Small and medium fabrication shops weld frames, brackets and tanks in short runs, and can't find enough welders. They need a floor-standing, six-axis arc-welding robot arm with a hollow wrist, so that the torch's cable, gas and wire don't snag on fixtures. System integrators buy the arm from a robot maker's catalogue, crane it into a cell and add torch, feeder and cabinet. It runs two shifts a day amid spatter, fume and grinding dust, at 0 to 45 °C. A fault must not let it run past its travel, and a shop fitter must be able to change leads and worn drive parts. It is a middle-priced product: cost matters, but not at the expense of weld quality.

The maker has machining, sheet-metal, painting and assembly shops, and regular suppliers of castings, forgings, extrusions, mouldings, gears, boards and harnesses.

| Need | Target or limit |
|---|---|
| Yearly volume | 1,000 |
| Reach to wrist centre | 1,446 mm |
| Payload | 6 kg, centred up to 100 mm ahead of the flange and 80 mm off its axis |
| Wire feeder on the elbow | 10 kg, four M6 on 40 × 28 mm |
| Travel: waist, shoulder, elbow | 300°, 220°, 150° |
| Travel: forearm roll, wrist bend, flange roll | 270°, 200°, 360° |
| Speed: first three axes | 150°/s |
| Speed: roll, bend, flange | 460, 400, 700°/s |
| Repeatability | ±0.1 mm |
| Forearm width | 220 mm at most |
| Mass | 220 kg at most |
| Torch flange | 62 mm pilot, eight M4 and a 4 H7 pin on 56 mm, 50 mm clear bore |
| Floor fixing | four M16 anchors |
| Supply | 200 V, 2 kW |
| Overrun | hard stops on waist, shoulder, elbow and roll, at full speed |

# The design

**What each joint must hold**

The shoulder axis stands 155 mm ahead of the waist. A 620 mm lower arm, a 200 mm rise and a 640 mm forearm give 155 + 620 + √(200² + 640²) = 1,446 mm.

The worst steady load is the arm stretched out level. With estimated masses of 36 kg at 0.3 m, 23 at 0.7, feeder 10 at 0.64, forearm 12 at 1.11, wrist 4 at 1.29 and torch 6 at 1.49, the shoulder holds about 600 N m. The torch's centre lies up to √(200² + 80²) = 215 mm from the bend axis, which gives 13 N m, and the wrist adds about 2.

| Axis | Steady need, N m | Motor × ratio × 0.8, N m | Reducer, N m | Rated, N m |
|---|---|---|---|---|
| Waist | none, only acceleration | 7.2 × 121 → 697 | 784 | 690 |
| Shoulder | 600 | 7.2 × 121 → 697 | 784 | 690 |
| Elbow | 155 | 4.8 × 121 → 465 | 245 | 245 |
| Roll | 15 | 1.27 × 76.5 → 78 | 78 | 70 |
| Bend | 15 | 0.32 × 80 → 20 | 17 | 17 |
| Flange | 60 N × 0.08 m = 5 | 0.32 × 43.9 → 11 | enclosed gears | 11 |

Waist and shoulder may peak at 1,960 N m. At top speed the three large motors turn at 3,025 rpm and the small ones at 5,100 to 5,900, well above their rated 2,000 and 3,000 (power / torque), so the rated torques hold only at lower speeds.

**Where the motors and the cable go**

| Choice | Taken | Alternative, and why it loses |
|---|---|---|
| Elbow drive | motor on the elbow | A motor at the shoulder with a parallel link spares it 8.3 kg × 9.81 × 0.62 m = 50 N m of 600, but adds link bearings and limits how far the arm leans back. |
| Wrist drives | two 100 W motors across the forearm's root, with belts | Motors behind the elbow need two nested tubes round the cable. With 3 mm walls and 1 mm gaps, the roll reducer's bore grows from 55 to at least 66 mm, and bevel gears must ring the cable. |
| Waist | motor on the axis, leads rolling round it | A hollow reducer with the motor beside it adds a gear pair. One arcminute of its play is 0.42 mm at full reach. |
| Metal | iron up to the elbow, aluminium beyond | Iron throughout would overload the shoulder, which has only 90 N m to spare. Aluminium throughout costs more per kilo, and the mass limit doesn't ask for it. |

**A thin arm beside the drives**

The lower arm is a 37 mm plate on the robot's right, bolted to both reducers from outside. Its weakest section is at the upper 54 mm hole. Even the full 1,960 N m there gives about 40 MPa (section modulus 49 cm³), which is low for ductile iron. Sideways, though, it has only 14 cm³ there (62 × 37²/6) and about 11 across the lower pocket, and the waist's peaks and stop blows, with the hole's notch, still have to be worked out.

**A wrist round a 50 mm hole**

Each wrist motor is 98 mm long and lies crosswise above the cable. Belts in the two beams lead to the wrist, and the forearm is 194 mm over its covers.

The bend belt drives a flat strain wave reducer in the right fork tip, with a ball bearing opposite. The flange belt drives a bevel pair, then a 12-tooth pinion and a 78-tooth ring gear on the hollow spindle. The ring gear is split. Eight springs of 49 N at 31.5 mm load its halves with 12.3 N m, above the rated 11, so of the gears' play only the bevels' remains: 0.03 mm / 15 mm / 6.5, about 1 arcminute.

**Stops that bend once**

Waist and shoulder run against 16 mm pins of tempered 42CrMo4 in rubber sleeves, struck 24 mm above their seats. At 900 MPa a pin yields at 16³/6 × 900 = 614 N m, or 26 kN, and takes 300 J in 28°. At full stretch and 150°/s, arm, feeder and torch (about 76 kg m²) bring 260 J to the waist's pin, and the motor's rotor about 40 J more, so that pin is at its limit even if the motor no longer drives. A motor that still drives adds 1,960 N m × 0.07 rad = 137 J there, and the shoulder's pin then faces some 375 J. Both axes need thicker pins before release, and seats, dogs and reducer bearings have to be checked for their greater force. To renew a bent pin, its blind seat needs a knock-out hole, which isn't in the model yet. Roll has a 10 mm pin on the same principle, and the elbow a hard dowel, whose blow has yet to be worked out.

**Leads that roll instead of twisting**

In the base, the 20 mm trunk lies as a U round the pedestal and rolls as the waist turns. Its bend radius is about 84 mm. Its clip under the turntable hangs on a screw from above, since one from below could be reached only with the turntable lifted off. A 6.35 mm steel plate under the clip takes the thread, and the clip's loop keeps the plate from turning. The trunk rises through a rubber membrane, then climbs the lower arm in a conduit to a box on the elbow. Four plug pairs there part it from the elbow's and the wrist's leads, so either set can be changed alone. The wrist's leads make a second rolling loop round the roll shaft. A fixed tube keeps the torch cable off the reducer's fast sleeve.

**Materials and processes at 1,000 a year**

This volume pays for foundry patterns and core boxes, but hardly for die-casting tools of this size.

| Pieces | Material | Process, and what it asks |
|---|---|---|
| Base, turntable, lower arm | ductile iron | sand cast, milled, painted; draft and raised seats |
| Elbow housing, forearm, wrist body, left, right and box covers | A356 | sand cast, the first two with core packages; milled, painted |
| Gear, port and deck covers | 5052-H32 | laser-cut flat; the gear cover's seat and dowel holes machined |
| Conduit saddle and clamp, clip bar | 6063-T6 | sawn from constant sections |
| Wrist cap | 6061-T6 | milled from plate |
| Pulleys, guide tube, bend housing | 6061-T6 | turned, anodised |
| Panel, riser frame, strips, vane, motor plates, retainer, clip plate, guard, lifting plate | S235 | laser-cut; the last two bent |
| Ring gear, scissor gear, pinion | 16MnCr5 | hobbed, case-hardened, ground |
| Shafts, spacers, trunnion, clamp ring, tool flange, stop pins | 42CrMo4 | turned |
| Roll dog | 42CrMo4 | laser-cut from tempered plate |
| Riser membrane; guide bush; scissor springs; encoder board | CR rubber; acetal; spring steel; FR4 | moulded; turned; coiled; two-layer board |

**What is bought**

Servo motors with brakes and multi-turn encoders, reducers, bearings, seals, belts, bevel gears, slot sensors and sockets are bought. The reducers have stock ratios and torques, but their flanges must be ordered to fit these hubs.

**Building and servicing it**

The turntable gets its reducer and the trunk on the bench, then is lowered onto the base. Shoulder drive and lower arm follow. The elbow is built complete with roll shaft and wrist leads, then bolted on. Forearm, wrist, wrist motors and belts come next, and covers last. The motors' plates slide in slots to tension the belts, which lie behind screwed covers. The lifting plate's two eyes share 1,880 N, and the arm must be folded into its transport pose first.

**Check against the brief**

| Target | Verdict |
|---|---|
| Volume | met: processes suit 1,000 a year |
| Reach | met: 1,446 mm |
| Payload | met on steady torque; bend is closest, 15 of 17 N m |
| Feeder | met: 10 kg is in the shoulder's load; pad has four M6 on 40 × 28 |
| Travel | met: 340°, 245°, 170°; 300°, 225°, 420° |
| Speed | rated 150°/s; 460, 400, 700°/s; at 3,025 rpm the shoulder's 600 N m needs 6.2 N m and 1,500 W gives 4.7, and at 5,333 rpm the bend's 15 N m needs 0.23 N m and 100 W gives 0.18, so both motors' short-time curves must cover this; to be tested under load |
| Repeatability | 0.1 mm at full reach is 0.24 arcminutes at the waist; the reducers' lost motion must be asked of their maker, then the arm tested |
| Forearm width | met: 194 mm |
| Mass | met: 180 kg nominal; the lifting load allows for 192 kg |
| Torch flange | met: 62 mm pilot, eight M4 and a 4 H7 pin on 56 mm, 50 mm bore |
| Floor fixing | met: four 18 mm holes |
| Supply | 200 V met; 2 kW missed: lifting the stretched arm at full speed takes 600 N m × 2.62 rad/s / 0.8 = 1.96 kW before motor losses; the motors' ratings add up to 4.6 kW, so the controller must cap their joint power, which slows that lift; to be tested |
| Overrun | missed on waist, shoulder and roll, whose pins fall short if the motor still drives, and the waist's and the roll's have hardly any energy to spare even if it doesn't; stops fitted on the four axes, to be tested; bend and flange roll have none, so a fault there can overrun |
| Dust, spatter, 0 to 45 °C, two shifts | gears, belts and wrist motors covered; large motors and home sensors stand open, so their protection, the heat at 45 °C and the drives' life must be established; to be tested |
| Changing leads and drive parts | met for belts and for the elbow's and wrist's leads; motors and reducers need a trial, with the arm propped, as its brakes sit in the motors; missed for the trunk: its clip under the turntable is freed from above, but a trial must show that a new trunk can be drawn round the pedestal, and its clip and plate held up to the screw through the base's rear opening |
| Cost | not costed; to be quoted before release |

Weak spots that stay open:
- Bending the wrist also turns the flange a little, and the controller must correct it.
- At the flange's peak torque, the worst small gear bearing carries an estimated 1,170 N of its static 1,370. Its life needs a sum, and a short one a larger bearing.
- The turntable's thick shoulder hub and the forearm covers' screw bosses are hard to feed in casting, so the first ones should be X-rayed.

**Axes that a fault can still drive too far**

- Bend and flange roll have no hard stops. A safety-rated limit in the cabinet must cut their drives and set their brakes; the encoders it takes and the coasting have to be worked out.
- The roll stop's dog and the pin's aluminium seat may yield in a full blow. The dog must be thicker, the seat bushed in steel and the pin sized for a motor that still drives.

The model that follows has none of these changes yet, nor the thicker waist and shoulder pins and their knock-out holes. All of them hold up the release, and so does the trunk's trial.

design.py (build123d, millimetres) builds the pieces and their assembly, and ends with product, the parts list, where each made piece names the folder of its shop programs. Its other words: bodies: what moves as one, the first standing still; joins: how the copies of a body hold; joints: a tree, each at 0 in the pose drawn; couples: gears, screws, belts and cables; order: each copy with the way it comes from, and how far; show: about six seconds of the product at work; stands: false if it is held, hung or bolted down; mounted: what a wall, door or bench holds; carries: the load of its use; yearly: how many are made in a year; spec: the ratings, loads, sizes and flows of such a product; drives: what moves each axis; tools: tool points with their payload; harnesses: wires and cables with their ends, holds and runs, cut to length. Part 1 of 4:

FILE: design.py
"""Six-axis hollow-wrist arc-welding arm: 1446 mm reach, 6 kg payload.

Each link has its own frame: X forward, Y to the robot's left (the motor side), Z up.
An outline is a list of corners (u, v, radius); a turned profile is a list of (diameter, place along the axis).
"""
import math
from collections import namedtuple
from functools import cache

from build123d import *


# ---------------------------------------------------------------- axes
SHOULDER_X, SHOULDER_Z = 155, 450
ARM_LENGTH, ELBOW_RISE, FOREARM_LENGTH, FLANGE_X = 620, 200, 640, 100
SHOULDER_POSE, ELBOW_POSE, WRIST_POSE = -29, 1, 90  # forward from upright, up from square, down from straight
DRAFT = 1.5
BACKLASH, BEVEL_BACKLASH = 0.06, 0.015  # comes off the teeth of each hobbed gear, and of each lapped bevel gear
PLAY, WIDE_PLAY = 0.04, 0.15  # comes off each pilot and each shaft that slides into its bore
SEAT_PRESS, SHAFT_PRESS, SEAL_PRESS = 0.01, 0.01, 0.3  # interference of M7 seats, of k5 journals and of the seals' rubber rims
PIN_PRESS = 0.03  # the oversize of the pins that are pressed into H7 holes
PITCH = {3: 0.5, 4: 0.7, 5: 0.8, 6: 1, 8: 1.25, 10: 1.5, 12: 1.5, 25: 1.5}

# ---------------------------------------------------------------- bought drives
Servo = namedtuple("Servo", "side flange length cap spigot spigot_h circle bolt shaft shaft_l key key_span end_screw")
SERVO_1500 = Servo(130, 12, 171, 28, 110, 6, 145, 8, 22, 55, 8, (11, 53), 6)
SERVO_1000 = SERVO_1500._replace(length=158)
SERVO_400 = Servo(60, 8, 100, 15, 50, 3, 70, 5, 14, 30, 5, (8, 28), 5)
SERVO_100 = Servo(40, 5, 84, 14, 30, 2.5, 46, 4, 8, 25, 3, (4.5, 12.5), 0)
Cycloid = namedtuple("Cycloid", "outside flange spigot depth circle bolt bolts carrier face out_circle out_bolt out_bolts motor")
CYCLOID_80 = Cycloid(178, 28, 148, 24, 163, 8, 16, 126, 40, 100, 10, 12, 44)
CYCLOID_25 = Cycloid(140, 14, 113, 36, 127, 6, 12, 94, 26, 72, 8, 10, 62)
INPUT_LENGTH, INPUT_SEAL = 72, (40, 55, 7)
FACE_RING, CORD = 48, 2  # O-ring on each carrier
B696, B608, B6900, B6812, B6820, RA7008 = (6, 15, 5), (8, 22, 7), (10, 22, 6), (60, 78, 10), (100, 125, 13), (70, 86, 8)
ROLL_SEAL, FLANGE_SEAL, SPINDLE_SEAL = (105, 125, 8), (75, 100, 7), (55, 63, 5)
BEND_SEAL = (12, 22, 7)
SHAFT_FLAT = 3.3  # from the axis of an 8 mm shaft
GREASE_PORT_R = 70.5  # beside the flange of a 130 mm motor
STOP_PIN, STOP_WELL, STOP_WELL_W, ELBOW_DOWEL, BUFFER_D, BUFFER_H = (16, 68), 18, 18, (16, 40), 24, 18

# ---------------------------------------------------------------- base
FOOT, FOOT_H, FOOT_RELIEF = 330, 22, (136, 3)
ANCHOR_SPAN, ANCHOR_D = (260, 292), 18  # for M16
FOOT_DOWELS, FOOT_DOWEL_D = [(148, -110), (148, 110)], 10  # blind H7 holes under the foot
DRUM_D, DRUM_STEP_Z, DRUM_H, DRUM_BORE, DRUM_FLOOR = 319, 144, 172, 288, 15
LIP_D, LIP_Z, LIP_GAP = 296, 178, 2  # labyrinth between the drum's rim and the turntable's skirt
DOG_TRACK_D, DOG_TRACK_Z, WAIST_STOP_R = 362, 154, 167
WAIST_WELL, WAIST_STOP_BOSS = 40, (38, 50, 61)  # the room in which the pin bends, and the boss that holds it
DRAINS, DRAIN_D = [(92, 0), (-120, 0)], 6.8  # through the floor into the foot's relief
PEDESTAL_D, PEDESTAL_BORE, PEDESTAL_SEAT = 146, 124, 146
HOSE_Z, FITTING_H, GREASE_INLET, BOX_WALL = 92, 16, (-212, 116), 13  # the waist reducer's grease hose, and its port in the box's right wall
BOX_PLAN = [(-100, 97), (-150, 97, 6), (-180, 145, 8), (-260, 145, 10), (-260, -145, 10), (-180, -145, 8), (-150, -97, 6), (-100, -97)]
BOX_H, BOX_STEP_X, BOX_STEP_H, PANEL_X = 140, -208, 162, -255
BOX_WINDOW, PANEL_SIZE, PANEL_Z, PANEL_T = (232, 88), (266, 124), 70, 4.76
PANEL_SCREWS = [(y, PANEL_Z + z) for y in (-123, 0, 123) for z in (-50, 50)]
SOCKETS_Y, SOCKET_CUTOUT, SOCKET_SPAN = (-88, -34), (35, 60), (32, 83)  # size 10B bulkhead housings
BOARD_SIZE, BOARD_T, BOARD_SPAN, BOARD_AT, STANDOFF_H = (104, 52), 1.6, (96, 44), (56, 85), 12
ENCODER_PLUGS = [15.2 * (k - 2.5) for k in range(6)]
ENCODER_NETS = [["+5V", "GND", "VBAT", "SCREEN", f"SD{axis}+", f"SD{axis}-"] for axis in range(1, 7)]
SIGNAL_NETS = ["+5V", *[name for nets in ENCODER_NETS for name in nets[4:]], "GND", "SCREEN"]
BATTERY_AT, BATTERY_SPAN, PANEL_EARTH = (56, 42), 76, (-4, 36)
BASE_POST, SIDE_RIB = (-254, -234, 108, 128, 192), (-68, -46)
LOOP_R, BASE_CLIP_R, BASE_CLIP_ANGLE, TABLE_CLIP_ANGLE = 118, 124, 127, 105
EARTH_BOSSES, EARTH_Z = [(-80, -82), (-100, -52)], 20  # for the socket's earth and the panel's bonding lead

# ---------------------------------------------------------------- turntable
TABLE_Z, TABLE_R, TUB_WALL = 174, 155, 10
WAIST_SEAT_Z, TUB_FLOOR_Z, DECK_Z, WAIST_MOTOR_EDGE = 208, 220, 256, 65.5
TUB_ROWS = [(TABLE_Z, 0), (200, 4), (230, 16), (280, 38), (340, 63), (400, 86)]  # height, forward swell
TUB_RIM = [(-260, DECK_Z), (10, DECK_Z, 30), (262, 408), (262, 460), (-260, 460)]
SHOULDER_SEAT_Y = -40
UPRIGHT = [(78, 212), (156, 212), (185, 280, 300), (210, 340, 300), (228, 386, 200), (239, 424), (155, 450), (78, 420)]
HUB_BLEND = [(93, 372), (150, 352, 60), (192, 310), (211, 340), (233, 388), (241, 428), (155, 450), (93, 420)]  # the bowl's rim runs into the hub
# A cross web ties the upright to the bowl's wall, and runs out as a rib on the other side
CROSS_WEB, WEB_X, WEB_DRAIN = [(-92, 212), (128, 212), (139, 292), (4, 366), (-14, 404), (-36, 404), (-36, 372), (-72, 224, 16), (-92, 219)], (77, 93), (92, 233)
DECK_PLAN, DECK_LEAN = [(-60, 149), (-184, 124, 8), (-184, -124, 8), (-60, -149)], 30
DECK_BAR, DECK_WALL, DECK_WALL_HOLES = (-198, -168, 118, 290), (26, 308), [(12, 266), (12, 298)]
SIDE_PADS_X, SIDE_PAD_Y, SIDE_HOLES_Z = (12, -77), 165, (195, 244)
LEDGE_PLAN, LEDGE_Z = [(10, -120), (10, -160), (98, -160, 30), (128, -72, 6), (60, -60)], 203
STOP_BOSSES, STOP_BOSS_Y = [(200, 341), (194, 302)], -76
STOP_POST, SHOULDER_STOP_AT, SHOULDER_WELL = (-79, -36, 354), [(178, 302), (-183, 335)], 34  # forward and backward
WAIST_DOG, WAIST_DOG_W = [(156, 160, 2), (173, 160, 3), (173, 182, 6), (156, 204), (148, 204), (148, TABLE_Z), (156, TABLE_Z)], 26
DECK_COVER_SIZE, DECK_COVER_SPAN, DECK_COVER_T = (232, 84), (208, 52), 3.04
HUB_BLOCK, HUB_PLINTH, HUB_BLOCK_HOLE = (126, 178, -38, -14, 586), (123, 182, -37, -10, 544), (141, 575)
RISER_SLOT = (134, 66, 34)  # angle, length and width of the harness's way through the floor
CLIP_PLATE, CLIP_SCREW_SEAT = (13, 14, 6.35), 12  # the plate under the trunk's clip, and the floor left under its screw's head
RISER_COVER, RISER_SCREWS, RISER_COVER_T, MEMBRANE_T = (96, 44), [(-41, 0), (41, 0)], 3.04, 2
SLEEVE_BORE, SLEEVE_LENGTH, SLEEVE_X, SLEEVE_LEAN, SLEEVE_TURN = 19.5, 22, 6, 50, 15  # the membrane's sleeve is stretched over the trunk
WAIST_VANE_ANGLE, WAIST_VANE_R, WAIST_VANE_SCREWS = 148, (182, 256), (189, 206)
LIFT_X, LIFT_Y, LIFT_T, LIFT_BEND, LIFT_FOOT = -118, 18, 7.94, 10, 48
LIFT_OUTLINE = [(76, 0), (76, 18), (97, 92, 30), (95, 164, 18), (0, 182, 120), (-95, 164, 18), (-97, 92, 30), (-76, 18), (-76, 0),
                (-44, 0), (-44, 88, 14), (-22, 108, 14), (22, 108, 14), (44, 88, 14), (44, 0)]
LIFT_EYE, LIFT_EYE_D, LIFT_BOLT = (76, 143), 24, (-28, 60)
TRANSPORT = {"shoulder": -90, "elbow": -20}  # from upright and from square

# ---------------------------------------------------------------- lower arm
ARM_OUT_Y, ARM_IN_Y = -135, -98
ARM_OUTLINE = [(90, -90, 89), (90, 42, 120), (30, 172, 260), (30, 375, 700), (73, 590, 200), (73, 693, 72), (-73, 693, 72),
               (-73, 590, 300), (-66, 500, 500), (-100, 230, 1200), (-90, -90, 87)]
ARM_HOLES, ARM_HOLE_D = [(-36, 250), (-32, 429)], 54
ARM_POCKETS = [[(-78, 82, 12), (50, 82, 12), (16, 170, 60), (14, 208, 12), (-82, 208, 12)],
               [(-54, 470, 12), (32, 470, 12), (48, 552, 12), (-54, 552, 12)]]
ARM_BLOCK, ARM_BLOCK_Y = (-48, -10, 474, 546), -71
DRESS_PAD, DRESS_HOLES = (-97, -70, 247, 345), [(-87, 259), (-87, 333)]  # M6, for the clamp of the welding cable, gas hose and feeder lead
ARM_RECESS_Y = -116  # seat of the carrier bolts
ARM_LUG_R, ARM_LUG_ANGLE, ARM_LUG_Y = 123.5, -17, -67
ARM_DOG, ARM_DOG_Y, ELBOW_STOP_AT = (-6, 22, 132, 160), -81, (-28, 520)
SADDLE_X, SADDLE_Z, SADDLE_H, SADDLE_FOOT, SADDLE_MITRE = (-46, 46), (236, 332), 44, 26, 18
SADDLE_HALF = [(21, 5.5 - SADDLE_H, 6), (33, -16, 4), (33, 0), (SADDLE_X[1], 0), (SADDLE_X[1], -SADDLE_FOOT, 1), (34.5, -SADDLE_FOOT), (25, -SADDLE_H, 10)]
SADDLE_SECTION = SADDLE_HALF + [(-x, *rest) for x, *rest in SADDLE_HALF[::-1]]
SADDLE_SCREWS = [(-40, 306), (40, 306), (40, 262)]
CONDUIT_D, TRUNK_D, ARM_BUNDLE_D, WRIST_BUNDLE_D, SENSOR_CLIP_D = 32, 20, 14, 10, 4

# ---------------------------------------------------------------- elbow housing
ELBOW_SEAT_Y, ELBOW_HUB, ELBOW_WALL = -68, 140, 7
COLUMN_ANGLE = 41
COLUMN_ROWS = [(22, -30, 72, -65, -10, 20), (80, -32, 74, -65, 2, 26), (150, -32, 74, -61, 16, 30), (220, -36, 74, -52, 32, 32),
               (330, -12, 74, -38, 40, 34)]  # along, rear, front, right, left, corner
BARREL_D, BARREL_BORE, NOSE_D, NOSE_X = 128, 114, 148, 278
CASE_X, CASE_R, GEAR_ROOM_R, GEAR_FLOOR_X = (62, 135), (76, 50), (67, 42), 88
ROLL_TEETH, ROLL_MOTOR_Y = (54, 81), 97.5  # the HTD 3M belt of axis 4 runs dry at 16 m/s
ROLL_SEAT_X, ROLL_BODY_D, ROLL_FLANGE_D, ROLL_CASE_CIRCLE = 120, 108, 132, 121
ROLL_OUTPUT_X, ROLL_OUTPUT_D, ROLL_OUTPUT_CIRCLE = (92, 136), 96, 84
ROLL_INPUT_X, ROLL_INPUT_D, ROLL_INPUT_CIRCLE, ROLL_BORE = 82, 71, 63, 55
ROLL_BELT_X, ROLL_BEARING_X = 74.5, 256
ROLL_PLATE = [(-30, -44, 4), (24, -44, 6), (49, -18, 6), (49, 18, 6), (24, 44, 6), (-30, 44, 4)]
ROLL_PLATE_T, ROLL_PLATE_SPAN = 6.35, (34, 73)
# A dog keyed into the roll shaft meets a tough pin in the barrel's roof, which bends at 7.5 kN and takes 70 J in 27 degrees
ROLL_STOP_X, ROLL_STOP_ANGLE, ROLL_TOWER_W = 142, 120, 30
ROLL_PIN_D, ROLL_PIN_R, ROLL_PIN_HEAD = 10, (50.5, 75, 100), (14, 3)  # radii of the pin's tip, seat and head
ROLL_DOG_R, ROLL_DOG_HALF, ROLL_DOG_T, ROLL_TONGUE = (43, 50, 55), 21.5, 9.53, 20  # radii of the dog's tongue, underside and back
# The wire feeder's bracket is bolted to a milled pad on the hub, under the bore: 4 x M6 on 40 x 28, for 10 kg
FEEDER_AT, FEEDER_PAD, FEEDER_SPAN, FEEDER_Z = (-14, -36), (58, 46), (40, 28), 80
CLIP_WINDOW = (203, 236, 180, 209)  # reaches the shaft's clip from the cable box, with the forearm rolled 145 degrees
TORCH_BORE, GUIDE_CIRCLE, GEAR_COVER_T = 50, 68, 6.35
GUIDE_D, GUIDE_PILOT, BUSH_SEAT, BUSH_COLLAR = 54, 56, (58, 146), (74, 138)  # the guide tube is centred in the cover and in a bush in the shaft
COVER_DOWEL, COVER_DOWELS, COVER_DOWEL_DEPTH = (5, 16), [(62, -54), (62, 54)], 10
CABLE_BOX, CABLE_BOX_Y = [(248, 254, 16), (248, 108, 54), (171, 108, 14), (102, 148, 14), (102, 254, 16)], -178
CABLE_BOX_SCREWS = [(235, 241), (237, 160), (176, 119), (113, 156), (115, 241)]
INLET_AT, INLET_TILT, INLET_BLOCK, INLET_SCREWS = (139, -153, 125), 30, (56, 48, 34), [(-21, 16), (-21, -16)]
CLAMP_SCREW, KEYWAY_TO = (22.5, 20), 9.3
INLET_BORE, GROMMET, INLET_CLIP_DEPTH = 24, (18, 30, 14), 32  # the grommet's bore, rim and length
BOX_COVER = ([(245, 251, 13), (245, 111, 51), (172, 111, 11), (105, 150, 11), (105, 251, 13)], CABLE_BOX_SCREWS, 12, 8)  # outline, screws, height, grip
PORT_AT, PORT_D, PORT_BORE, PORT_Y, PORT_CIRCLE, PORT_T = (112, 57), 70, 42, 19, 56, 3.04
GLAND_AT, GLAND_WAY, GLAND_Y, GLAND_THREAD, GLAND_SEAT_D, GLAND_WALL = (52, 88), (84, 74), -6, 25, 41, 8
BOX_BOSS, ELBOW_HUB_HOLE = (-154, 158), (12, -17)
ELBOW_VANE, ELBOW_VANE_Y = [(14, -62), (-35, -108, 3), (-51, -101, 3), (-52, -62)], (-34, -26)
ELBOW_DOGS, ELBOW_DOG_Y = [[(-60, 27.5), (-114, 27.5, 3), (-114, 42, 6), (-56, 64)], [(76, -10.5), (108, -10.5, 3), (108, 16, 6), (76, 16)]], (-67, -48)
BOX_ROOF_Z, LOOP_X = 245, (155, 228)
BAR_SIDE, BAR_X, BAR_SEAT_Y, BAR_Z, BAR_SCREWS_X = 12, (149, 218), -66, 222, (196, 211)
GUARD_T, GUARD_Y, GUARD_Z, GUARD_LENGTH, GUARD_SCREWS = 2.66, 131, (-53, 34), 122, [(140, -9), (140, 9)]
GUARD_LIPS, GUARD_GAP, GUARD_NOTCH, GUARD_TAB = (64, 76), 8, (32, 108), (145, 17)

# ---------------------------------------------------------------- forearm
ROOT_X, ROOT_D, ROOT_CIRCLE = (280, 296), 150, 84
ACCESS_D = 16  # the two upper root screws are driven through capped holes in the bridge's front wall
ROOT_DOWEL, ROOT_DOWEL_AT, ROOT_DOWEL_DEPTH = (5, 16), (28, 28), 10
LEAD_HOLE, LEAD_HOLE_D, SHAFT_CLIP_ANGLE, SHAFT_CLIP_R, SHAFT_CLIP_FLAT = (0, 42), 11.5, 35, 34, (-10, 26)
FORK_Y, BEAM_Y, COVER_Y, TIP_FLOOR_Y = 60, 76, 97, 72
LEFT_BEAM = [(290, -31, 12), (290, 77, 12), (455, 77, 400), (676, 46, 40), (701, 30, 10), (701, -28, 10), (662, -59, 24), (550, -38, 300)]
RIGHT_BEAM = [(290, -29, 12), (290, 77, 12), (455, 77, 400), (620, 53, 100), (693, 53, 52), (693, -53, 52), (615, -53, 70), (530, -27, 200)]
BEAM_GAP = [(ROOT_X[1], -48, 4), (400, -48, 200), (520, -62, 200), (760, -62), (760, 62), (440, 62, 200), (340, 50, 100), (ROOT_X[1], 50, 4)]
ROOT_FLARE = [(-44, -58), (-66, -31)]  # the right beam sweeps down into the root flange
BEAM_BOSS, BEAM_BOSS_Z = (485, 69), -39
LEFT_SCREWS = [(300, 68), (380, 70), (468, 67), (539, 58), (602, 50), (672, 37), (694, 21), (694, 1), (694, -20), (658, -49), (604, -40), (542, -30),
               (471, -28), (381, -26), (300, -22)]
RIGHT_SCREWS = [(299, 69), (380, 70), (468, 67), (550, 55), (640, 45), (685, 0), (640, -45), (550, -25), (468, -20), (380, -21), (300, -20)]
COVER_WALL, COVER_GRIP, SCALLOP_R, COVER_BOSS_R, SPOT_FACE, FORK_PAD_D, TIP_RECESS_D = 4, 12, 5, 8.2, 1.5, 86, 72
LEFT_COVER, RIGHT_COVER = (LEFT_BEAM, LEFT_SCREWS, BEAM_Y - COVER_Y, COVER_GRIP), (RIGHT_BEAM, RIGHT_SCREWS, COVER_Y - BEAM_Y, COVER_GRIP)
BRIDGE, TUNNEL_Y, TUNNEL_Z, WINDOW_Z = (290, 456, 25, 79), 46, (29, 74), (30.5, 72.5)  # the motors keep 2.5 from the cored tunnel and 1 from their milled windows
WRIST_MOTOR_X, WRIST_MOTOR_Y, WRIST_MOTOR_Z, MOTOR_WINDOW = (346, 413), 65, 51.5, 50  # bend, twist
PLATE_T, PLATE_SCREWS = 4.76, [(x, z) for x in (-33.5, 33.5) for z in (-12, 2)]
BELT_PITCH, BELT_W, BELT_Y, PULLEY_FACE, GROOVE_D, FLARE_D = 3, 9, 79, 9.5, 1.984, 3.175  # HTD 3M; the pulleys keep 3 from the cast covers
BEND_TEETH, TWIST_TEETH, PULLEY_FLANGE = (20, 32), (16, 72), 1.5
PULLEY_HUB, HUB_KEYWAY, HUB_SCREW = 22, 6.6, (3, 6)  # the motors' pulleys are keyed, with a set screw on the key and one on the shaft
BEND_KEY, BEND_KEY_Y, BEND_KEYWAY = (3, 8), 76.3, (3.2, 6.4)  # DIN 6885: floor of the shaft's seat and roof of the hub's
BEND_SHAFT_END, BEND_WASHER, BEND_WASHER_Y = 84.7, (3.2, 15, 1.5), 85
TWIST_WEB_Y, TWIST_PILOT, TWIST_CIRCLE = (84.5, 87), 16, 24  # the twist pulley is bolted to its shaft's flange
RETAINER_T, RETAINER_SCREWS, RETAINER_BORE = 1.52, [(0, -21), (0, 21)], 19.5

# ---------------------------------------------------------------- wrist
WRIST_HALF, BLOCK_X, CAP_X, CAP_SPAN = 59, (52, 88), 97, 98
CAP_RING_D, CAP_EAR_X = 112, 92.5
CLAMP_BORE, CLAMP_CIRCLE, CLAMP_SEAT_X, CLAMP_PLAY = 80.5, 92, 86.8, 0.15  # a steel ring under the cap clamps the flange bearing with 8 x M3
BLOCK_OUTLINE = [(55, 55, 7), (0, 62, 120), (-55, 55, 7), (-59, 0, 200), (-55, -55, 7), (0, -62, 120), (55, -55, 7), (59, 0, 200)]
RIGHT_CHEEK, RIGHT_CHEEK_Y = [(-51, -51, 50), (-51, 51, 50), (62, 51, 4), (62, -51, 4)], -31
LEFT_CHEEK_END, LEFT_CHEEK_HALF, LEFT_CHEEK_Y = -48, 46, 26
LEFT_CHEEK = [(LEFT_CHEEK_END, -LEFT_CHEEK_HALF, 5), (LEFT_CHEEK_END, LEFT_CHEEK_HALF, 5), (62, LEFT_CHEEK_HALF, 4), (62, -LEFT_CHEEK_HALF, 4)]
CHEEK_PLUGS, BLOCK_PLUG, BLOCK_PLUG_Z = [(-36, 45), (37, 45)], (69, -34), 60
WAVE_D, WAVE_Y, WAVE_RING, WAVE_OUT_CIRCLE, WAVE_IN_CIRCLE, WAVE_PILOT = 90, 41, 14, 84, 61, 52  # flat strain wave unit, size 20
BEND_HOUSING_Y, BEND_BEARINGS_Y = (58.2, 74.5), (36, 68.5)  # the bend shaft has a bearing on each side of the wave generator
SMALL_SEAT, SMALL_SHOULDER = B696[1] - SEAT_PRESS, 12.5
BEND_INLET, BEND_INLET_Z, BEND_OUTLET, SMALL_PLUG = (4, -37), -19, (21.5, 0), (5, 6)  # grease goes in behind the reducer and out through the housing
SPUR_MODULE, SPUR_TEETH, SPUR_SHIFT, SPUR_X, PINION_X, SPUR_ROOM_X = 1, (12, 78), 0.3, (65, 75), (60.5, 74.5), 59
# Eight springs of 49 N turn the scissor gear against the ring gear with 12.3 N m, so that both flanks bear beyond the rated 11 N m
SCISSOR_X, SNAP_GROOVE, SPRING_R, SPRING_D, SPRING_WIRE, SPRING_FREE, SPRING_FITTED = (61.05, 64.95), (53.8, 59.4, 61), 31.5, 4, 0.8, 11.5, 9
SPRING_COUNT, SPRING_COILS = 8, 6.5
PINION_Y = SPUR_MODULE * sum(SPUR_TEETH) / 2
PINION_BEARINGS_X, CROSS_BEARINGS_Y, PINION_SEAT, BEARING_SHOULDER = (21, 52), (63, 73), B608[1] - SEAT_PRESS, 19
BEVEL_MODULE, BEVEL_TEETH, BEVEL_FACE, BEVEL_SEATS, SHIM_T = 1.25, (16, 24), 6, (11, 8), 0.5  # seats of the end washers, from the apex
BEVEL_ROOM_D, BEVEL_ROOM_Y, CHEEK_BORE = 40, 28.5, 24
TRUNNION_Y, TRUNNION_SCREWS = 74, [(x, z) for x in (-15, 15) for z in (-20, 20)]
RING_CIRCLE, RING_PILOT = 62, 54
RING_COUNTERBORE, CLAMP_COUNTERBORE = 6.5, 6.2  # for M3 heads: DIN 974, and the widest that leaves 0.8 of the clamp ring's rim
CLAMP_GAP = 0.3  # stays open under the clamp ring and the tool flange, so that their screws clamp the bearing's rings
TOOL_PILOT, TOOL_CIRCLE, TOOL_DOWEL = 62, 56, (4, 6)  # hollow-wrist torch flange: 8 x M4 and one pin hole of 4 H7 on 56, round a bore of 50

# ---------------------------------------------------------------- home sensors
SENSOR_SIZE, SENSOR_SLOT, SENSOR_SCREWS = (30, 42, 12), (16, 16), [(-8, 8), (8, 8)]
SENSOR_LEAD, LEAD_GLAND_AT, SENSOR_WAY = (0, 11), (-236, 90), (-40, 492)
STRIP_T = 4.76


# ================================================================ sketches and features
SKETCH_PLANES = {"X": Plane.YZ, "Y": Plane.XZ, "Z": Plane.XY}
CUT, KEEP = Mode.SUBTRACT, Mode.INTERSECT
CENTRE = [(0, 0)]


def plane(axis, at=0):
    """The sketch plane across "X", "Y" or "Z" (or parallel to a given plane) at that place."""
    return SKETCH_PLANES[axis].offset(-at if axis == "Y" else at) if isinstance(axis, str) else axis.offset(at)


def along(axis):
    return plane(axis, 1).origin - plane(axis).origin


def polar(r, angle, at=(0, 0)):
    return at[0] + r * math.cos(math.radians(angle)), at[1] + r * math.sin(math.radians(angle))


def circle_of(d, count, at=(0, 0), first=None):
    return [polar(d / 2, (180 / count if first is None else first) + 360 * k / count, at) for k in range(count)]


def corners_of(w, h, at=(0, 0)):
    return [(at[0] + i * w / 2, at[1] + j * h / 2) for i, j in ((-1, -1), (1, -1), (1, 1), (-1, 1))]


def span(u0, u1, v0, v1, r=0):
    return [(u0, v0, r), (u1, v0, r), (u1, v1, r), (u0, v1, r)]


def oblong(w, h, r=0, at=(0, 0)):
    return [(*corner, r) for corner in corners_of(w, h, at)]


def legs(corners):
    """For each corner: its point, the ways to its neighbours, its radius, and 1 if it is convex, else -1."""
    points = [Vector(c[0], c[1]) for c in corners]
    sense = sum(a.cross(b).Z for a, b in zip(points, points[1:] + points[:1]))
    for k, (point, corner) in enumerate(zip(points, corners)):
        back, on = (points[k - 1] - point).normalized(), (points[(k + 1) % len(points)] - point).normalized()
        yield point, back, on, corner[2] if len(corner) > 2 else 0, math.copysign(1, on.cross(back).Z * sense)


def outline(corners, inset=0):
    """The sketch of a polygon with rounded corners, set in all round by inset."""
    turns = []
    for point, back, on, r, convex in legs(corners):
        half, middle = math.radians(back.get_angle(on)) / 2, (back + on).normalized()
        point, r = point + middle * (convex * inset / math.sin(half)), r and max(r - convex * inset, 1)
        turns.append((point + back * (r / math.tan(half)), point + middle * (r / math.sin(half) - r), point + on * (r / math.tan(half))))
    edges = []
    for turn, following in zip(turns, turns[1:] + turns[:1]):
        if turn[0] != turn[2]:
            edges.append(Edge.make_three_point_arc(*turn))
        if turn[2] != following[0]:
            edges.append(Edge.make_line(turn[2], following[0]))
    face = Face(Wire(edges))
    return face if face.normal_at().Z > 0 else -face


def wrap(a, ra, b, rb):
    """The sketch that a taut band encloses round two circles."""
    way = math.degrees(math.atan2(b[1] - a[1], b[0] - a[0]))
    part = math.degrees(math.acos((ra - rb) / math.dist(a, b)))
    first, second = [polar(ra, way + t, a) for t in (part, 180, -part)], [polar(rb, way + t, b) for t in (-part, 0, part)]
    return Face(Wire([Edge.make_three_point_arc(*first), Edge.make_line(first[2], second[0]), Edge.make_three_point_arc(*second),
                      Edge.make_line(second[2], first[0])]))


def pad(axis, sketch, start, end, draft=0, edge=0, mode=Mode.ADD):
    """Extrudes an outline from start to end. It narrows by draft, and its far edge is rounded."""
    with BuildPart(mode=Mode.PRIVATE) as feature:
        if draft:
            inset = abs(end - start) * math.tan(math.radians(draft))
            loft([plane(axis, start) * outline(sketch), plane(axis, end) * outline(sketch, inset)], ruled=True)
        else:
            extrude(plane(axis, start) * (outline(sketch) if isinstance(sketch, list) else sketch), end - start, dir=along(axis))
        if edge:
            far = plane(axis, end)
            fillet([e for e in feature.edges() if abs(far.to_local_coords(e @ 0.5).Z) < 0.001], edge)
    add(feature.part, mode=mode)


def pocket(axis, sketch, start, end, draft=0, edge=0):
    pad(axis, sketch, start, end, draft, edge, CUT)


def pockets(axis, sketches, start, end, draft=0):
    with BuildPart(mode=Mode.PRIVATE) as pattern:
        for sketch in sketches:
            pad(axis, sketch, start, end, draft)
    add(pattern.part, mode=CUT)


def turned(axis, profile, at=(0, 0), mode=Mode.ADD):
    """Revolves a profile about the axis through the point at."""
    origin, way, across = plane(axis).from_local_coords(at), along(axis), plane(axis).x_dir
    section = Plane(origin, across, across.cross(way)) * outline([(d / 2, *rest) for d, *rest in profile])
    revolve(section, Axis(origin, way), mode=mode)


def broken(profile, size=0.4, square=()):
    """A turned profile with a lead-in chamfer on each outer corner, but for those at the places named square."""
    points = []
    for point, back, on, _, convex in legs([(d / 2, z) for d, z in profile]):
        points += [point + back * size, point + on * size] if convex > 0 and point.X and point.Y not in square and abs(back.dot(on)) < 0.01 else [point]
    return [(2 * p.X, p.Y) for p in points]


def bosses(axis, points, d, start, end, draft=0, mode=Mode.ADD):
    height = abs(end - start)
    feet = [Plane(plane(axis, start).from_local_coords(p), plane(axis).x_dir, along(axis) * (end - start)) for p in points]
    top = d / 2 - height * math.tan(math.radians(draft))
    add([Solid.make_cone(d / 2, top, height, foot) if draft else Solid.make_cylinder(d / 2, height, foot) for foot in feet], mode=mode)


def holes(axis, points, d, start, end, draft=0):
    bosses(axis, points, d, start, end, draft, CUT)


def stepped_holes(axis, points, d, drill, mouth, depth, beyond):
    """Blind holes of one size, with a smaller drill that goes on beyond them. A negative depth runs against the axis."""
    floor, tip = abs(depth), abs(depth) + beyond
    tool = Solid.revolve(Plane.XZ * outline([(0, 0), (d / 2, 0), (d / 2, floor), (drill / 2, floor), (drill / 2, tip), (0, tip)]), 360, Axis.Z)
    add([Plane(plane(axis, mouth).from_local_coords(p), plane(axis).x_dir, along(axis) * depth) * tool for p in points], mode=CUT)


def tapped(axis, points, size, mouth, depth):
    """Blind threads, each with its tap drill two pitches deeper."""
    stepped_holes(axis, points, size, round(size - PITCH[size] + 0.01, 1), mouth, depth, 2 * PITCH[size])


def ream_drill(d):
    return round(d - (0.2 if d < 13 else 0.5), 1)


def reamed(axis, points, d, mouth, depth):
    """Blind H7 holes for pins, each with its drill a little deeper."""
    stepped_holes(axis, points, d, ream_drill(d), mouth, depth, 1)


def stop_hole(place, well=None):
    """A stop pin's seat, and the well above it into which the pin can bend."""
    if well:
        pocket(place, well, 0, -STOP_WELL)
    reamed(place, CENTRE, STOP_PIN[0], -STOP_WELL, STOP_WELL + BUFFER_H - STOP_PIN[1])


def seat(axis, d, mouth, floor, at=(0, 0), lead=0.5):
    """A bore for a pilot, bearing or seal, with its lead-in chamfer."""
    turned(axis, [(0, mouth), (d + 2 * lead, mouth), (d, mouth + math.copysign(lead, floor - mouth)), (d, floor), (0, floor)], at, CUT)


def flank(module, teeth, shift, backlash):
    """(radius, half the tooth's angle) from root to tip of a 20 degree involute."""
    pitch, pressure = module * teeth / 2, math.radians(20)
    base, root, tip = pitch * math.cos(pressure), pitch + module * (shift - 1.25), pitch + module * (shift + 1)
    half = (module * (math.pi / 2 + 2 * shift * math.tan(pressure)) - backlash) / (2 * pitch) + math.tan(pressure) - pressure
    rolls = [(r, math.acos(min(base / r, 1))) for r in (root + (tip - root) * k / 5 for k in range(6))]
    return [(r, math.degrees(half - math.tan(roll) + roll)) for r, roll in rolls]


def gear(module, teeth, shift=0):
    """The sketch of a spur gear with a tooth on its x axis."""
    side, edges = flank(module, teeth, shift, BACKLASH), []
    for k in range(teeth):
        rising, falling = ([Vector(polar(r, 360 * k / teeth + way * half)) for r, half in side] for way in (-1, 1))
        following = polar(side[0][0], 360 * (k + 1) / teeth - side[0][1])
        edges += [Edge.make_spline(rising), Edge.make_line(rising[-1], falling[-1]), Edge.make_spline(falling[::-1]), Edge.make_line(falling[0], following)]
    return Face(Wire(edges))


def frame(origin, x, z):
    return Plane(origin, x, z).location


# ================================================================ patterns and places that pieces share
X, Y, Z = Vector(1, 0, 0), Vector(0, 1, 0), Vector(0, 0, 1)
SHOULDER, ELBOW_AT, BARREL_AT, FORK_AT = (SHOULDER_X, SHOULDER_Z), (0, ARM_LENGTH), (0, ELBOW_RISE), (FOREARM_LENGTH, 0)
ROLL_MOTOR_AT = (ROLL_MOTOR_Y, ELBOW_RISE)
PEDESTAL_Z, WAIST_MOTOR_Z = WAIST_SEAT_Z - CYCLOID_80.face, WAIST_SEAT_Z + CYCLOID_80.motor
SHOULDER_FACE_Y, ELBOW_FACE_Y, SADDLE_Y = SHOULDER_SEAT_Y - CYCLOID_80.face, ELBOW_SEAT_Y - CYCLOID_25.face, ARM_OUT_Y - 1
ROOT_SCREWS, ROLL_OUTPUT_SCREWS = circle_of(ROOT_CIRCLE, 8), circle_of(ROLL_OUTPUT_CIRCLE, 8, first=ROLL_STOP_ANGLE + 22.5)
TUNNEL_SCREWS = [(y, z) for y, z in ROOT_SCREWS if z > TUNNEL_Z[0]]
GEAR_COVER_SCREWS = [polar(CASE_R[0] - 4.5, a) for a in (80, 130, 180, 230, 280)] + [polar(CASE_R[1] - 4, a, (ROLL_MOTOR_Y, 0)) for a in (-70, 0, 70)]
BAR_SCREWS = [(x, BAR_Z) for x in BAR_SCREWS_X]
PORT_SCREWS = circle_of(PORT_CIRCLE, 3, first=65)
ROLL_PLATE_X, ELBOW_MOTOR_BED = CASE_X[1] - ROLL_PLATE_T, oblong(ELBOW_HUB + 6, ELBOW_HUB + 6, 14)
SOCKET_SCREWS = [p for y in SOCKETS_Y for p in corners_of(*SOCKET_SPAN, (y, PANEL_Z))]
BATTERY_SCREWS = circle_of(BATTERY_SPAN, 2, BATTERY_AT, 0)

# A main drive's plane is the seat of the reducer's case, with z toward the output.
WAIST_DRIVE = Plane((0, 0, WAIST_SEAT_Z), X, -Z)
SHOULDER_DRIVE = Plane((SHOULDER_X, SHOULDER_SEAT_Y, SHOULDER_Z), X, -Y)
ELBOW_DRIVE = Plane((0, ELBOW_SEAT_Y, 0), X, -Y)
INLET = Plane(INLET_AT, X.rotate(Axis.Y, INLET_TILT), -Z.rotate(Axis.Y, INLET_TILT))
RISER = Plane((*polar(LOOP_R, RISER_SLOT[0]), TUB_FLOOR_Z), polar(1, RISER_SLOT[0] + 90), Z)
SLEEVE = Pos(SLEEVE_X, 0, MEMBRANE_T / 2) * Rot(0, 0, SLEEVE_TURN) * Rot(0, SLEEVE_LEAN, 0)  # on the riser's plane
DECK_BACK = Plane((DECK_PLAN[1][0] - DECK_LEAN / 2, 0, (TABLE_Z + DECK_Z) / 2), -Y, (TABLE_Z - DECK_Z, 0, -DECK_LEAN))

# Each main reducer takes its grease at the carrier's centre, and lets it out on the motor's side; z points out of the port.
WAIST_INLET = Plane((GREASE_INLET[0], -BOX_PLAN[3][1], GREASE_INLET[1]), X, -Y)
WAIST_OUTLET = Plane((0, -GREASE_PORT_R, WAIST_MOTOR_Z), X, Z)
SHOULDER_OUTLET = Plane((SHOULDER_X, SHOULDER_SEAT_Y + CYCLOID_80.motor, SHOULDER_Z + GREASE_PORT_R), X, Y)
ELBOW_OUTLET = Plane((-ELBOW_HUB / 2, ELBOW_SEAT_Y + CYCLOID_25.depth + 3, 0), Y, -X)

# An end stop's plane: z along its pin, from the foot of the sleeve.
WAIST_STOP = Plane((-WAIST_STOP_R, 0, DOG_TRACK_Z), X, Z)
SHOULDER_STOPS = [Plane((x, y, z), X, -Y) for (x, z), y in zip(SHOULDER_STOP_AT, (STOP_BOSS_Y, STOP_POST[0] - STOP_WELL))]
ELBOW_STOP = Plane((ELBOW_STOP_AT[0], ARM_BLOCK_Y, ELBOW_STOP_AT[1]), X, Y)
STOP_WELLS = [oblong(STOP_WELL_W, WAIST_WELL, 8), span(-SHOULDER_WELL, STOP_WELL_W / 2, -STOP_WELL_W / 2, STOP_WELL_W / 2, 8)]
ROLL_PIN = Plane((ROLL_STOP_X, *BARREL_AT), X, (0, *polar(1, ROLL_STOP_ANGLE)))  # from the barrel's axis
ROLL_STOP = Plane((*polar(-ROLL_DOG_R[0], ROLL_STOP_ANGLE), ROLL_STOP_X), Z, polar(-1, ROLL_STOP_ANGLE))  # the floor of the dog's slot in the shaft

# A clip's plane: z off its seat, x toward its screw, y along the bundle.
BASE_CLIP = Plane((*polar(BASE_CLIP_R, BASE_CLIP_ANGLE), DRUM_FLOOR), polar(-1, BASE_CLIP_ANGLE), Z)
TABLE_CLIP = Plane((*polar(LOOP_R, TABLE_CLIP_ANGLE), WAIST_SEAT_Z - 2), polar(-1, TABLE_CLIP_ANGLE), -Z)
DECK_CLIP = Plane((*polar(122, 240), TUB_FLOOR_Z), polar(1, 68), Z)
UPRIGHT_CLIP = Plane((WEB_X[0], -6, 335), -Y, -X)
ARM_CLIP = Plane((0, SADDLE_Y, 292), -X, -Y)
BARREL_CLIP = Plane((LOOP_X[0], BAR_SEAT_Y - BAR_SIDE / 2, BAR_Z + BAR_SIDE / 2), X, Z)
SHAFT_CLIP = Plane((*polar(SHAFT_CLIP_R, SHAFT_CLIP_ANGLE), LOOP_X[1]), -Z, polar(1, SHAFT_CLIP_ANGLE))
FLOOR_CLIP = Plane((*polar(113, 208), TUB_FLOOR_Z), polar(1, 202), Z)
INLET_CLIP = Plane(INLET.from_local_coords((0, -ARM_BUNDLE_D / 2 - 2, -INLET_CLIP_DEPTH)), -INLET.x_dir, -Y)

# A sensor's plane: z off its seat, y toward the mouth of its slot.
WAIST_SENSOR = Plane((BASE_POST[0] + 3, BASE_POST[3], TABLE_Z - 1), Z, Y)
SHOULDER_STRIP = Plane((HUB_BLOCK[0], -26, 567), -Y, -X)
ELBOW_STRIP = Plane((ARM_BLOCK[0], -83, 492), Y, -X)
SHOULDER_STRIP_SCREWS, SHOULDER_SENSOR_ON_STRIP = [(0, -8), (0, 8)], Pos(6, 0, STRIP_T) * Rot(0, 0, -90)
ELBOW_STRIP_SCREWS, ELBOW_SENSOR_ON_STRIP = [(0, -8), (0, 8)], Pos(53, 8, 0) * Rot(180, 0, 0)


def clip_screw(d):
    return [(d / 2 + 9, 0)]


def drive_seats(drive, unit, motor_thread=11):
    """What a housing has for a main drive: case spigot and bolts, shaft seal, motor spigot and bolts."""
    motor, recess = -unit.motor, -unit.motor + SERVO_1500.spigot_h + 0.5
    seat(drive, unit.spigot, 0, motor + 18, lead=1)
    tapped(drive, circle_of(unit.circle, unit.bolts), unit.bolt, 0, -2 * unit.bolt - 1)
    seat(drive, SERVO_1500.spigot, motor, recess)
    seat(drive, INPUT_SEAL[1], recess, recess + INPUT_SEAL[2])
    holes(drive, CENTRE, INPUT_SEAL[0] + 6, motor, 0)
    tapped(drive, circle_of(SERVO_1500.circle, 4), SERVO_1500.bolt, motor, motor_thread)


# ================================================================ base
@cache
def base_skin():
    with BuildPart() as skin:
        pad("Z", oblong(FOOT, FOOT, 14), 0, FOOT_H, DRAFT, 2)
        pad("Z", BOX_PLAN, 0, BOX_STEP_H, 1.1, 4)
        pocket("Y", [(-300, BOX_H), (BOX_STEP_X, BOX_H, 5), (BOX_STEP_X + 3, 200), (-300, 200)], -160, 160)
        pad("Z", span(*SIDE_RIB, 120, DRUM_D / 2, 6), FOOT_H - 2, BOX_STEP_H, 1.1)
        turned("Z", [(0, DOG_TRACK_Z), (DOG_TRACK_D, DOG_TRACK_Z, 2), (DOG_TRACK_D + 6, DRUM_H), (0, DRUM_H)], mode=CUT)
        turned("Z", [(0, 5), (DRUM_D + 6, 5), (DRUM_D + 6, FOOT_H - 1.5), (DRUM_D, FOOT_H + 1, 4), (DRUM_D - 5, DRUM_STEP_Z, 2),
                     (2 * TABLE_R - 2, DRUM_STEP_Z + 1), (2 * TABLE_R - 3.5, LIP_Z), (0, LIP_Z)])
        pad("Z", span(BASE_POST[0], BASE_POST[1], BASE_POST[2], BASE_POST[3] + 3, 4), BOX_H - 2, BASE_POST[4], 1.1, 2)
        relief = [(-FOOT_RELIEF[0] / 2 - 2, -1), (-FOOT_RELIEF[0] / 2, FOOT_RELIEF[1]), (FOOT_RELIEF[0] / 2, FOOT_RELIEF[1]), (FOOT_RELIEF[0] / 2 + 2, -1)]
        pocket("X", relief, -270, 170)
        pocket("Y", relief, -170, 170)
        turned("Z", [(0, 0), (PEDESTAL_BORE + 9, 0), (PEDESTAL_BORE, PEDESTAL_SEAT - 1.5, 3), (0, PEDESTAL_SEAT - 1.5)], mode=CUT)
    return skin.part


@cache
def base_room():
    """The ring in which the harness rolls round the pedestal, and the connector box behind it"""
    with BuildPart() as room:
        turned("Z", [(PEDESTAL_D + 9, DRUM_FLOOR, 5), (DRUM_BORE, DRUM_FLOOR, 13), (DRUM_BORE, LIP_Z + 12), (0, LIP_Z + 12), (0, TABLE_Z), (PEDESTAL_D, TABLE_Z)])
        pad("Z", outline(BOX_PLAN, BOX_WALL), DRUM_FLOOR, BOX_H - 11)
        pocket(WAIST_STOP, oblong(*WAIST_STOP_BOSS[:2], 16), -20, -WAIST_STOP_BOSS[2], 3)
        pad("X", oblong(*BOX_WINDOW, 8, (0, PANEL_Z)), PANEL_X + 20, PANEL_X - 10)
        holes("Z", EARTH_BOSSES, 18, DRUM_FLOOR, EARTH_Z + 2, 5)
    return room.part


def make_base():
    unit = CYCLOID_80
    with BuildPart() as base:
        add(base_skin())
        add(base_room(), mode=CUT)
        holes("Z", CENTRE, PEDESTAL_D + 10, PEDESTAL_Z + 2, LIP_Z)
        turned("Z", span(LIP_D, DRUM_D, DRUM_H, LIP_Z), mode=CUT)
        seat("Z", unit.carrier, PEDESTAL_Z + 2, PEDESTAL_Z)
        holes("Z", circle_of(unit.out_circle, unit.out_bolts), 11, PEDESTAL_SEAT, PEDESTAL_Z)
        holes("Z", circle_of(unit.out_circle, unit.out_bolts), 17.5, PEDESTAL_SEAT - 3, PEDESTAL_SEAT)
        holes("Z", CENTRE, 8, PEDESTAL_SEAT - 3, PEDESTAL_Z)  # grease port
        holes("X", [(0, HOSE_Z)], 11, -50, -80)
        holes(WAIST_INLET, CENTRE, 8, 0, -BOX_WALL)
        stop_hole(WAIST_STOP, STOP_WELLS[0])
        holes("Z", DRAINS, DRAIN_D, 0, DRUM_FLOOR)
        reamed("Z", FOOT_DOWELS, FOOT_DOWEL_D, 0, 12)
        holes("Z", corners_of(*ANCHOR_SPAN), ANCHOR_D, 0, FOOT_H)
        pocket("X", span(-160, 160, -1, 200), PANEL_X, PANEL_X - 20)
        tapped("X", PANEL_SCREWS, 5, PANEL_X, 9)
        holes(BASE_CLIP, clip_screw(TRUNK_D), 5, 0, -DRUM_FLOOR)
        holes("Z", EARTH_BOSSES, 5, 0, EARTH_Z)
        holes("Z", EARTH_BOSSES, 22, EARTH_Z, EARTH_Z + 3)  # bare spot faces for the earth lugs
        pocket("Y", span(-270, BASE_POST[1] + 5, BOX_H + 14, 200), BASE_POST[3], BASE_POST[3] + 5)
        tapped(WAIST_SENSOR, SENSOR_SCREWS, 4, 0, -10)
        holes(WAIST_SENSOR, [SENSOR_LEAD], 5.5, 0, -25)
        holes("Z", [LEAD_GLAND_AT], 12, BOX_H, BOX_H - 12)
    return base.part


STOP_PIN_PROFILE = broken([(0, 0), (STOP_PIN[0] + PIN_PRESS, 0), (STOP_PIN[0] + PIN_PRESS, STOP_PIN[1]), (0, STOP_PIN[1])], 0.8)


def make_stop_pin():
    """Left tempered as the bar is sold, so that it bends and doesn't snap"""
    with BuildPart() as pin:
        turned("Z", STOP_PIN_PROFILE)
    return pin.part


def make_connector_panel():
    """Rear panel of the base"""
    with BuildPart() as panel:
        pad("Z", oblong(*PANEL_SIZE, 6, (0, PANEL_Z)), 0, PANEL_T)
        for y in SOCKETS_Y:
            pocket("Z", oblong(*SOCKET_CUTOUT, 2, (y, PANEL_Z)), 0, PANEL_T)
        holes("Z", PANEL_SCREWS, 5.5, 0, PANEL_T)
        holes("Z", SOCKET_SCREWS + BATTERY_SCREWS + [PANEL_EARTH], 4, 0, PANEL_T)
        holes("Z", corners_of(*BOARD_SPAN, BOARD_AT), 4.2, 0, PANEL_T)
    return panel.part


def make_encoder_board():
    """Joins the six encoder cables to the signal socket and the back-up battery"""
    with BuildPart() as board:
        pad("Z", oblong(*BOARD_SIZE), 0, BOARD_T)
        holes("Z", corners_of(*BOARD_SPAN), 3.2, 0, BOARD_T)
    return board.part


# ================================================================ turntable
def tub(wall=0):
    """The turntable's bowl, which swells forward under the shoulder."""
    sections = [Plane((swell / 2, 0, z), -X, Z) * Face(Wire([Edge.make_ellipse(TABLE_R - wall + swell / 2, TABLE_R - wall)])) for z, swell in TUB_ROWS]
    with BuildPart() as bowl:
        loft(sections)
        if wall:
            pad("Z", span(LIFT_X - 8, 300, -200, 200), TUB_FLOOR_Z, 420, mode=KEEP)
    return bowl.part

@cache
def turntable_casting():
    motor_y = SHOULDER_SEAT_Y + CYCLOID_80.motor
    with BuildPart() as casting:
        add(tub())
        pocket("Y", TUB_RIM, -200, 200)
        leaning = [(x - DECK_LEAN * (x < LIFT_X), *rest) for x, *rest in DECK_PLAN]
        loft([plane("Z", TABLE_Z) * outline(DECK_PLAN), plane("Z", DECK_Z) * outline(leaning)], ruled=True)
        pad("Z", span(*DECK_BAR[:2], -DECK_BAR[2], DECK_BAR[2], 5), DECK_Z, DECK_BAR[3], DRAFT, 3)
        for side in (1, -1):
            pad("Y", span(*SIDE_PADS_X[::-1], 184, DECK_Z), side * 110, side * (SIDE_PAD_Y - 8))
            for x in SIDE_PADS_X:
                pad("Y", span(x - 13, x + 13, 182, DECK_Z + 2, 7), side * 110, side * SIDE_PAD_Y)
        add(tub(TUB_WALL), mode=CUT)
        pocket("Z", span(SIDE_PADS_X[0] + 14, 300, -200, SHOULDER_SEAT_Y + 2), TUB_FLOOR_Z, 420)
        pad("Z", LEDGE_PLAN, TABLE_Z, LEDGE_Z, DRAFT, 3)
        turned("Z", [(0, WAIST_SEAT_Z), (176, WAIST_SEAT_Z), (172, WAIST_MOTOR_Z + 2), (0, WAIST_MOTOR_Z + 2)])
        pad("Y", UPRIGHT, SHOULDER_SEAT_Y + 2, motor_y - 16)
        pad("Y", HUB_BLEND, SHOULDER_SEAT_Y + 14, motor_y - 4)
        pad("X", CROSS_WEB, *WEB_X)
        holes("X", [WEB_DRAIN], 24, *WEB_X)
        root = [(-50, WAIST_SEAT_Z), (0, WAIST_SEAT_Z), (0, TUB_FLOOR_Z - 1), (-12, TUB_FLOOR_Z, 10), (-13, TUB_FLOOR_Z + 14), (-37, TUB_FLOOR_Z + 14),
                (-38, TUB_FLOOR_Z, 10), (-50, TUB_FLOOR_Z - 1)]
        pad("X", root, WEB_X[1], 150)  # the upright's root fillets
        turned("Y", [(0, SHOULDER_SEAT_Y), (CYCLOID_80.outside, SHOULDER_SEAT_Y), (CYCLOID_80.outside, motor_y, 4), (0, motor_y)], SHOULDER)
        pad("Z", span(*HUB_BLOCK[:4], 4), SHOULDER_Z + 70, HUB_BLOCK[4], edge=3)
        pad("Z", span(*HUB_PLINTH[:4], 5), SHOULDER_Z + 78, HUB_PLINTH[4], edge=2)
        for x, z in STOP_BOSSES:
            pad("Y", span(x - 40, x + 4, z - 13, z + 13, 7), SHOULDER_SEAT_Y + 6, STOP_BOSS_Y, DRAFT, 3)
        pad("Y", span(DECK_BAR[0] + 1.5, DECK_BAR[1] - 1.5, DECK_Z + 10, STOP_POST[2], 12), STOP_POST[0], STOP_POST[1], edge=3)
        pad("Z", span(DECK_BAR[0] + 1.5, DECK_BAR[1], STOP_POST[1] - 8, DECK_WALL[0], 4), DECK_Z, DECK_WALL[1], edge=3)
        pad("Y", WAIST_DOG, -WAIST_DOG_W / 2, WAIST_DOG_W / 2)
        turned("Z", [(0, TABLE_Z), (LIP_D + 2 * LIP_GAP, TABLE_Z), (LIP_D + 2 * LIP_GAP, LIP_Z + LIP_GAP), (DRUM_BORE, LIP_Z + LIP_GAP),
                     (DRUM_BORE - 2, WAIST_SEAT_Z - 2, 5), (0, WAIST_SEAT_Z - 2)], mode=CUT)
        pocket(RISER, oblong(*RISER_SLOT[1:], 16), -22, 1)
        pocket("X", span(-92, 92, TABLE_Z + 14, DECK_Z - 24, 8), -220, -TABLE_R - 2, DRAFT, 4)  # lightens the deck
    return casting.part


def make_turntable():
    with BuildPart() as table:
        add(turntable_casting())
        holes(WAIST_DRIVE, CENTRE, CYCLOID_80.outside + 4, 0, 3)
        pocket("Z", span(-90, WAIST_MOTOR_EDGE, -90, 90), WAIST_MOTOR_Z, WAIST_MOTOR_Z + 3)
        drive_seats(WAIST_DRIVE, CYCLOID_80)
        drive_seats(SHOULDER_DRIVE, CYCLOID_80)
        for side in (1, -1):
            tapped("Y", [(x, z) for x in SIDE_PADS_X for z in SIDE_HOLES_Z], 8, side * SIDE_PAD_Y, -side * 13)
        tapped("Z", [(LIFT_X + LIFT_BOLT[0], LIFT_Y + side * LIFT_BOLT[1]) for side in (1, -1)], 10, DECK_Z, -20)
        for port in (WAIST_OUTLET, SHOULDER_OUTLET):
            holes(port, CENTRE, 8, 0, -11)
            holes(port, CENTRE, 6.8, 0, -19)
        stop_hole(SHOULDER_STOPS[0], STOP_WELLS[1])
        stop_hole(SHOULDER_STOPS[1])
        tapped("X", DECK_WALL_HOLES, 6, DECK_BAR[1], -10)
        tapped("Y", [HUB_BLOCK_HOLE], 5, HUB_BLOCK[3], -8)
        tapped(RISER, RISER_SCREWS, 4, 0, -8.5)
        tapped(DECK_BACK, corners_of(*DECK_COVER_SPAN), 4, 0, -9)
        tapped("Z", [polar(r, WAIST_VANE_ANGLE) for r in WAIST_VANE_SCREWS], 4, TABLE_Z, 9)
        holes(TABLE_CLIP, clip_screw(TRUNK_D), 5.5, 0, -CLIP_SCREW_SEAT)
        holes(TABLE_CLIP, clip_screw(TRUNK_D), 10, -CLIP_SCREW_SEAT, -CLIP_SCREW_SEAT - 5)  # spot face in the bowl's floor
        tapped(FLOOR_CLIP, clip_screw(ARM_BUNDLE_D), 5, 0, -10)
        tapped(DECK_CLIP, clip_screw(CONDUIT_D), 5, 0, -10)
        tapped(UPRIGHT_CLIP, clip_screw(SENSOR_CLIP_D), 5, 0, -10)
        tapped(SHOULDER_STRIP, SHOULDER_STRIP_SCREWS, 4, 0, -9)
    return table.part


def make_lifting_plate():
    """An arch with two eyes, standing on two feet that are bent backward.

    The robot is hoisted only in its transport pose, TRANSPORT, which brings the centre of gravity plumb under the eyes.
    """
    with BuildPart() as plate:
        pad("Y", [(0, 190), (0, 0, LIFT_BEND + LIFT_T), (-LIFT_FOOT, 0), (-LIFT_FOOT, LIFT_T), (-LIFT_T, LIFT_T, LIFT_BEND), (-LIFT_T, 190)], -100, 100)
        pad("X", LIFT_OUTLINE, -LIFT_FOOT, 0, mode=KEEP)
        holes("X", [LIFT_EYE, (-LIFT_EYE[0], LIFT_EYE[1])], LIFT_EYE_D, -LIFT_T, 0)
        holes("Z", [LIFT_BOLT, (LIFT_BOLT[0], -LIFT_BOLT[1])], 11, 0, LIFT_T)
    return plate.part


def make_deck_cover():
    with BuildPart() as lid:
        pad("Z", oblong(*DECK_COVER_SIZE, 6), 0, DECK_COVER_T)
        holes("Z", corners_of(*DECK_COVER_SPAN), 4.5, 0, DECK_COVER_T)
    return lid.part


RISER_OUTLINE, MEMBRANE_SEAT = oblong(*RISER_COVER, 21), Plane(SLEEVE.inverse())


def make_riser_membrane():
    """Closes the turntable's floor; its slanting sleeve, along z, stands above the floor and grips the trunk all round"""
    with BuildPart() as membrane:
        bosses("Z", CENTRE, SLEEVE_BORE + 2 * MEMBRANE_T, -SLEEVE_LENGTH, SLEEVE_LENGTH)
        split(bisect_by=MEMBRANE_SEAT)
        pad(MEMBRANE_SEAT, RISER_OUTLINE, 0, MEMBRANE_T)
        holes("Z", CENTRE, SLEEVE_BORE, -SLEEVE_LENGTH, SLEEVE_LENGTH)
        holes(MEMBRANE_SEAT, RISER_SCREWS, 4.5, 0, MEMBRANE_T)
    return membrane.part


def make_riser_frame():
    """Clamps the membrane's rim"""
    with BuildPart() as rim:
        pad("Z", RISER_OUTLINE, 0, RISER_COVER_T)
        pocket("Z", oblong(*RISER_SLOT[1:], 16), 0, RISER_COVER_T)
        holes("Z", RISER_SCREWS, 4.5, 0, RISER_COVER_T)
    return rim.part


def make_clip_plate():
    """Takes the screw of the trunk's clip from above; the clip's loop keeps it from turning"""
    width, length, thick = CLIP_PLATE
    with BuildPart() as plate:
        pad("Z", oblong(width, length, 1), 0, thick)
        holes("Z", CENTRE, 5, 0, thick)
    return plate.part


def make_waist_vane():
    with BuildPart() as vane:
        pad("Z", span(*WAIST_VANE_R, -7, 7, 3), 0, STRIP_T)
        holes("Z", [(r, 0) for r in WAIST_VANE_SCREWS], 4.5, 0, STRIP_T)
    return vane.part


def sensor_strip(length, screws, sensor):
    with BuildPart() as strip:
        pad("Z", span(-9, length, -16, 16, 3), 0, STRIP_T)
        holes("Z", screws, 4.5, 0, STRIP_T)
        holes(Plane(sensor), SENSOR_SCREWS, 4, 0, -STRIP_T)
    return strip.part


def make_shoulder_sensor_strip():
    return sensor_strip(24, SHOULDER_STRIP_SCREWS, SHOULDER_SENSOR_ON_STRIP)


def make_elbow_sensor_strip():
    return sensor_strip(69, ELBOW_STRIP_SCREWS, ELBOW_SENSOR_ON_STRIP)


# ================================================================ lower arm
ARM_HUBS = [((0, 0), SHOULDER_FACE_Y, CYCLOID_80), (ELBOW_AT, ELBOW_FACE_Y, CYCLOID_25)]
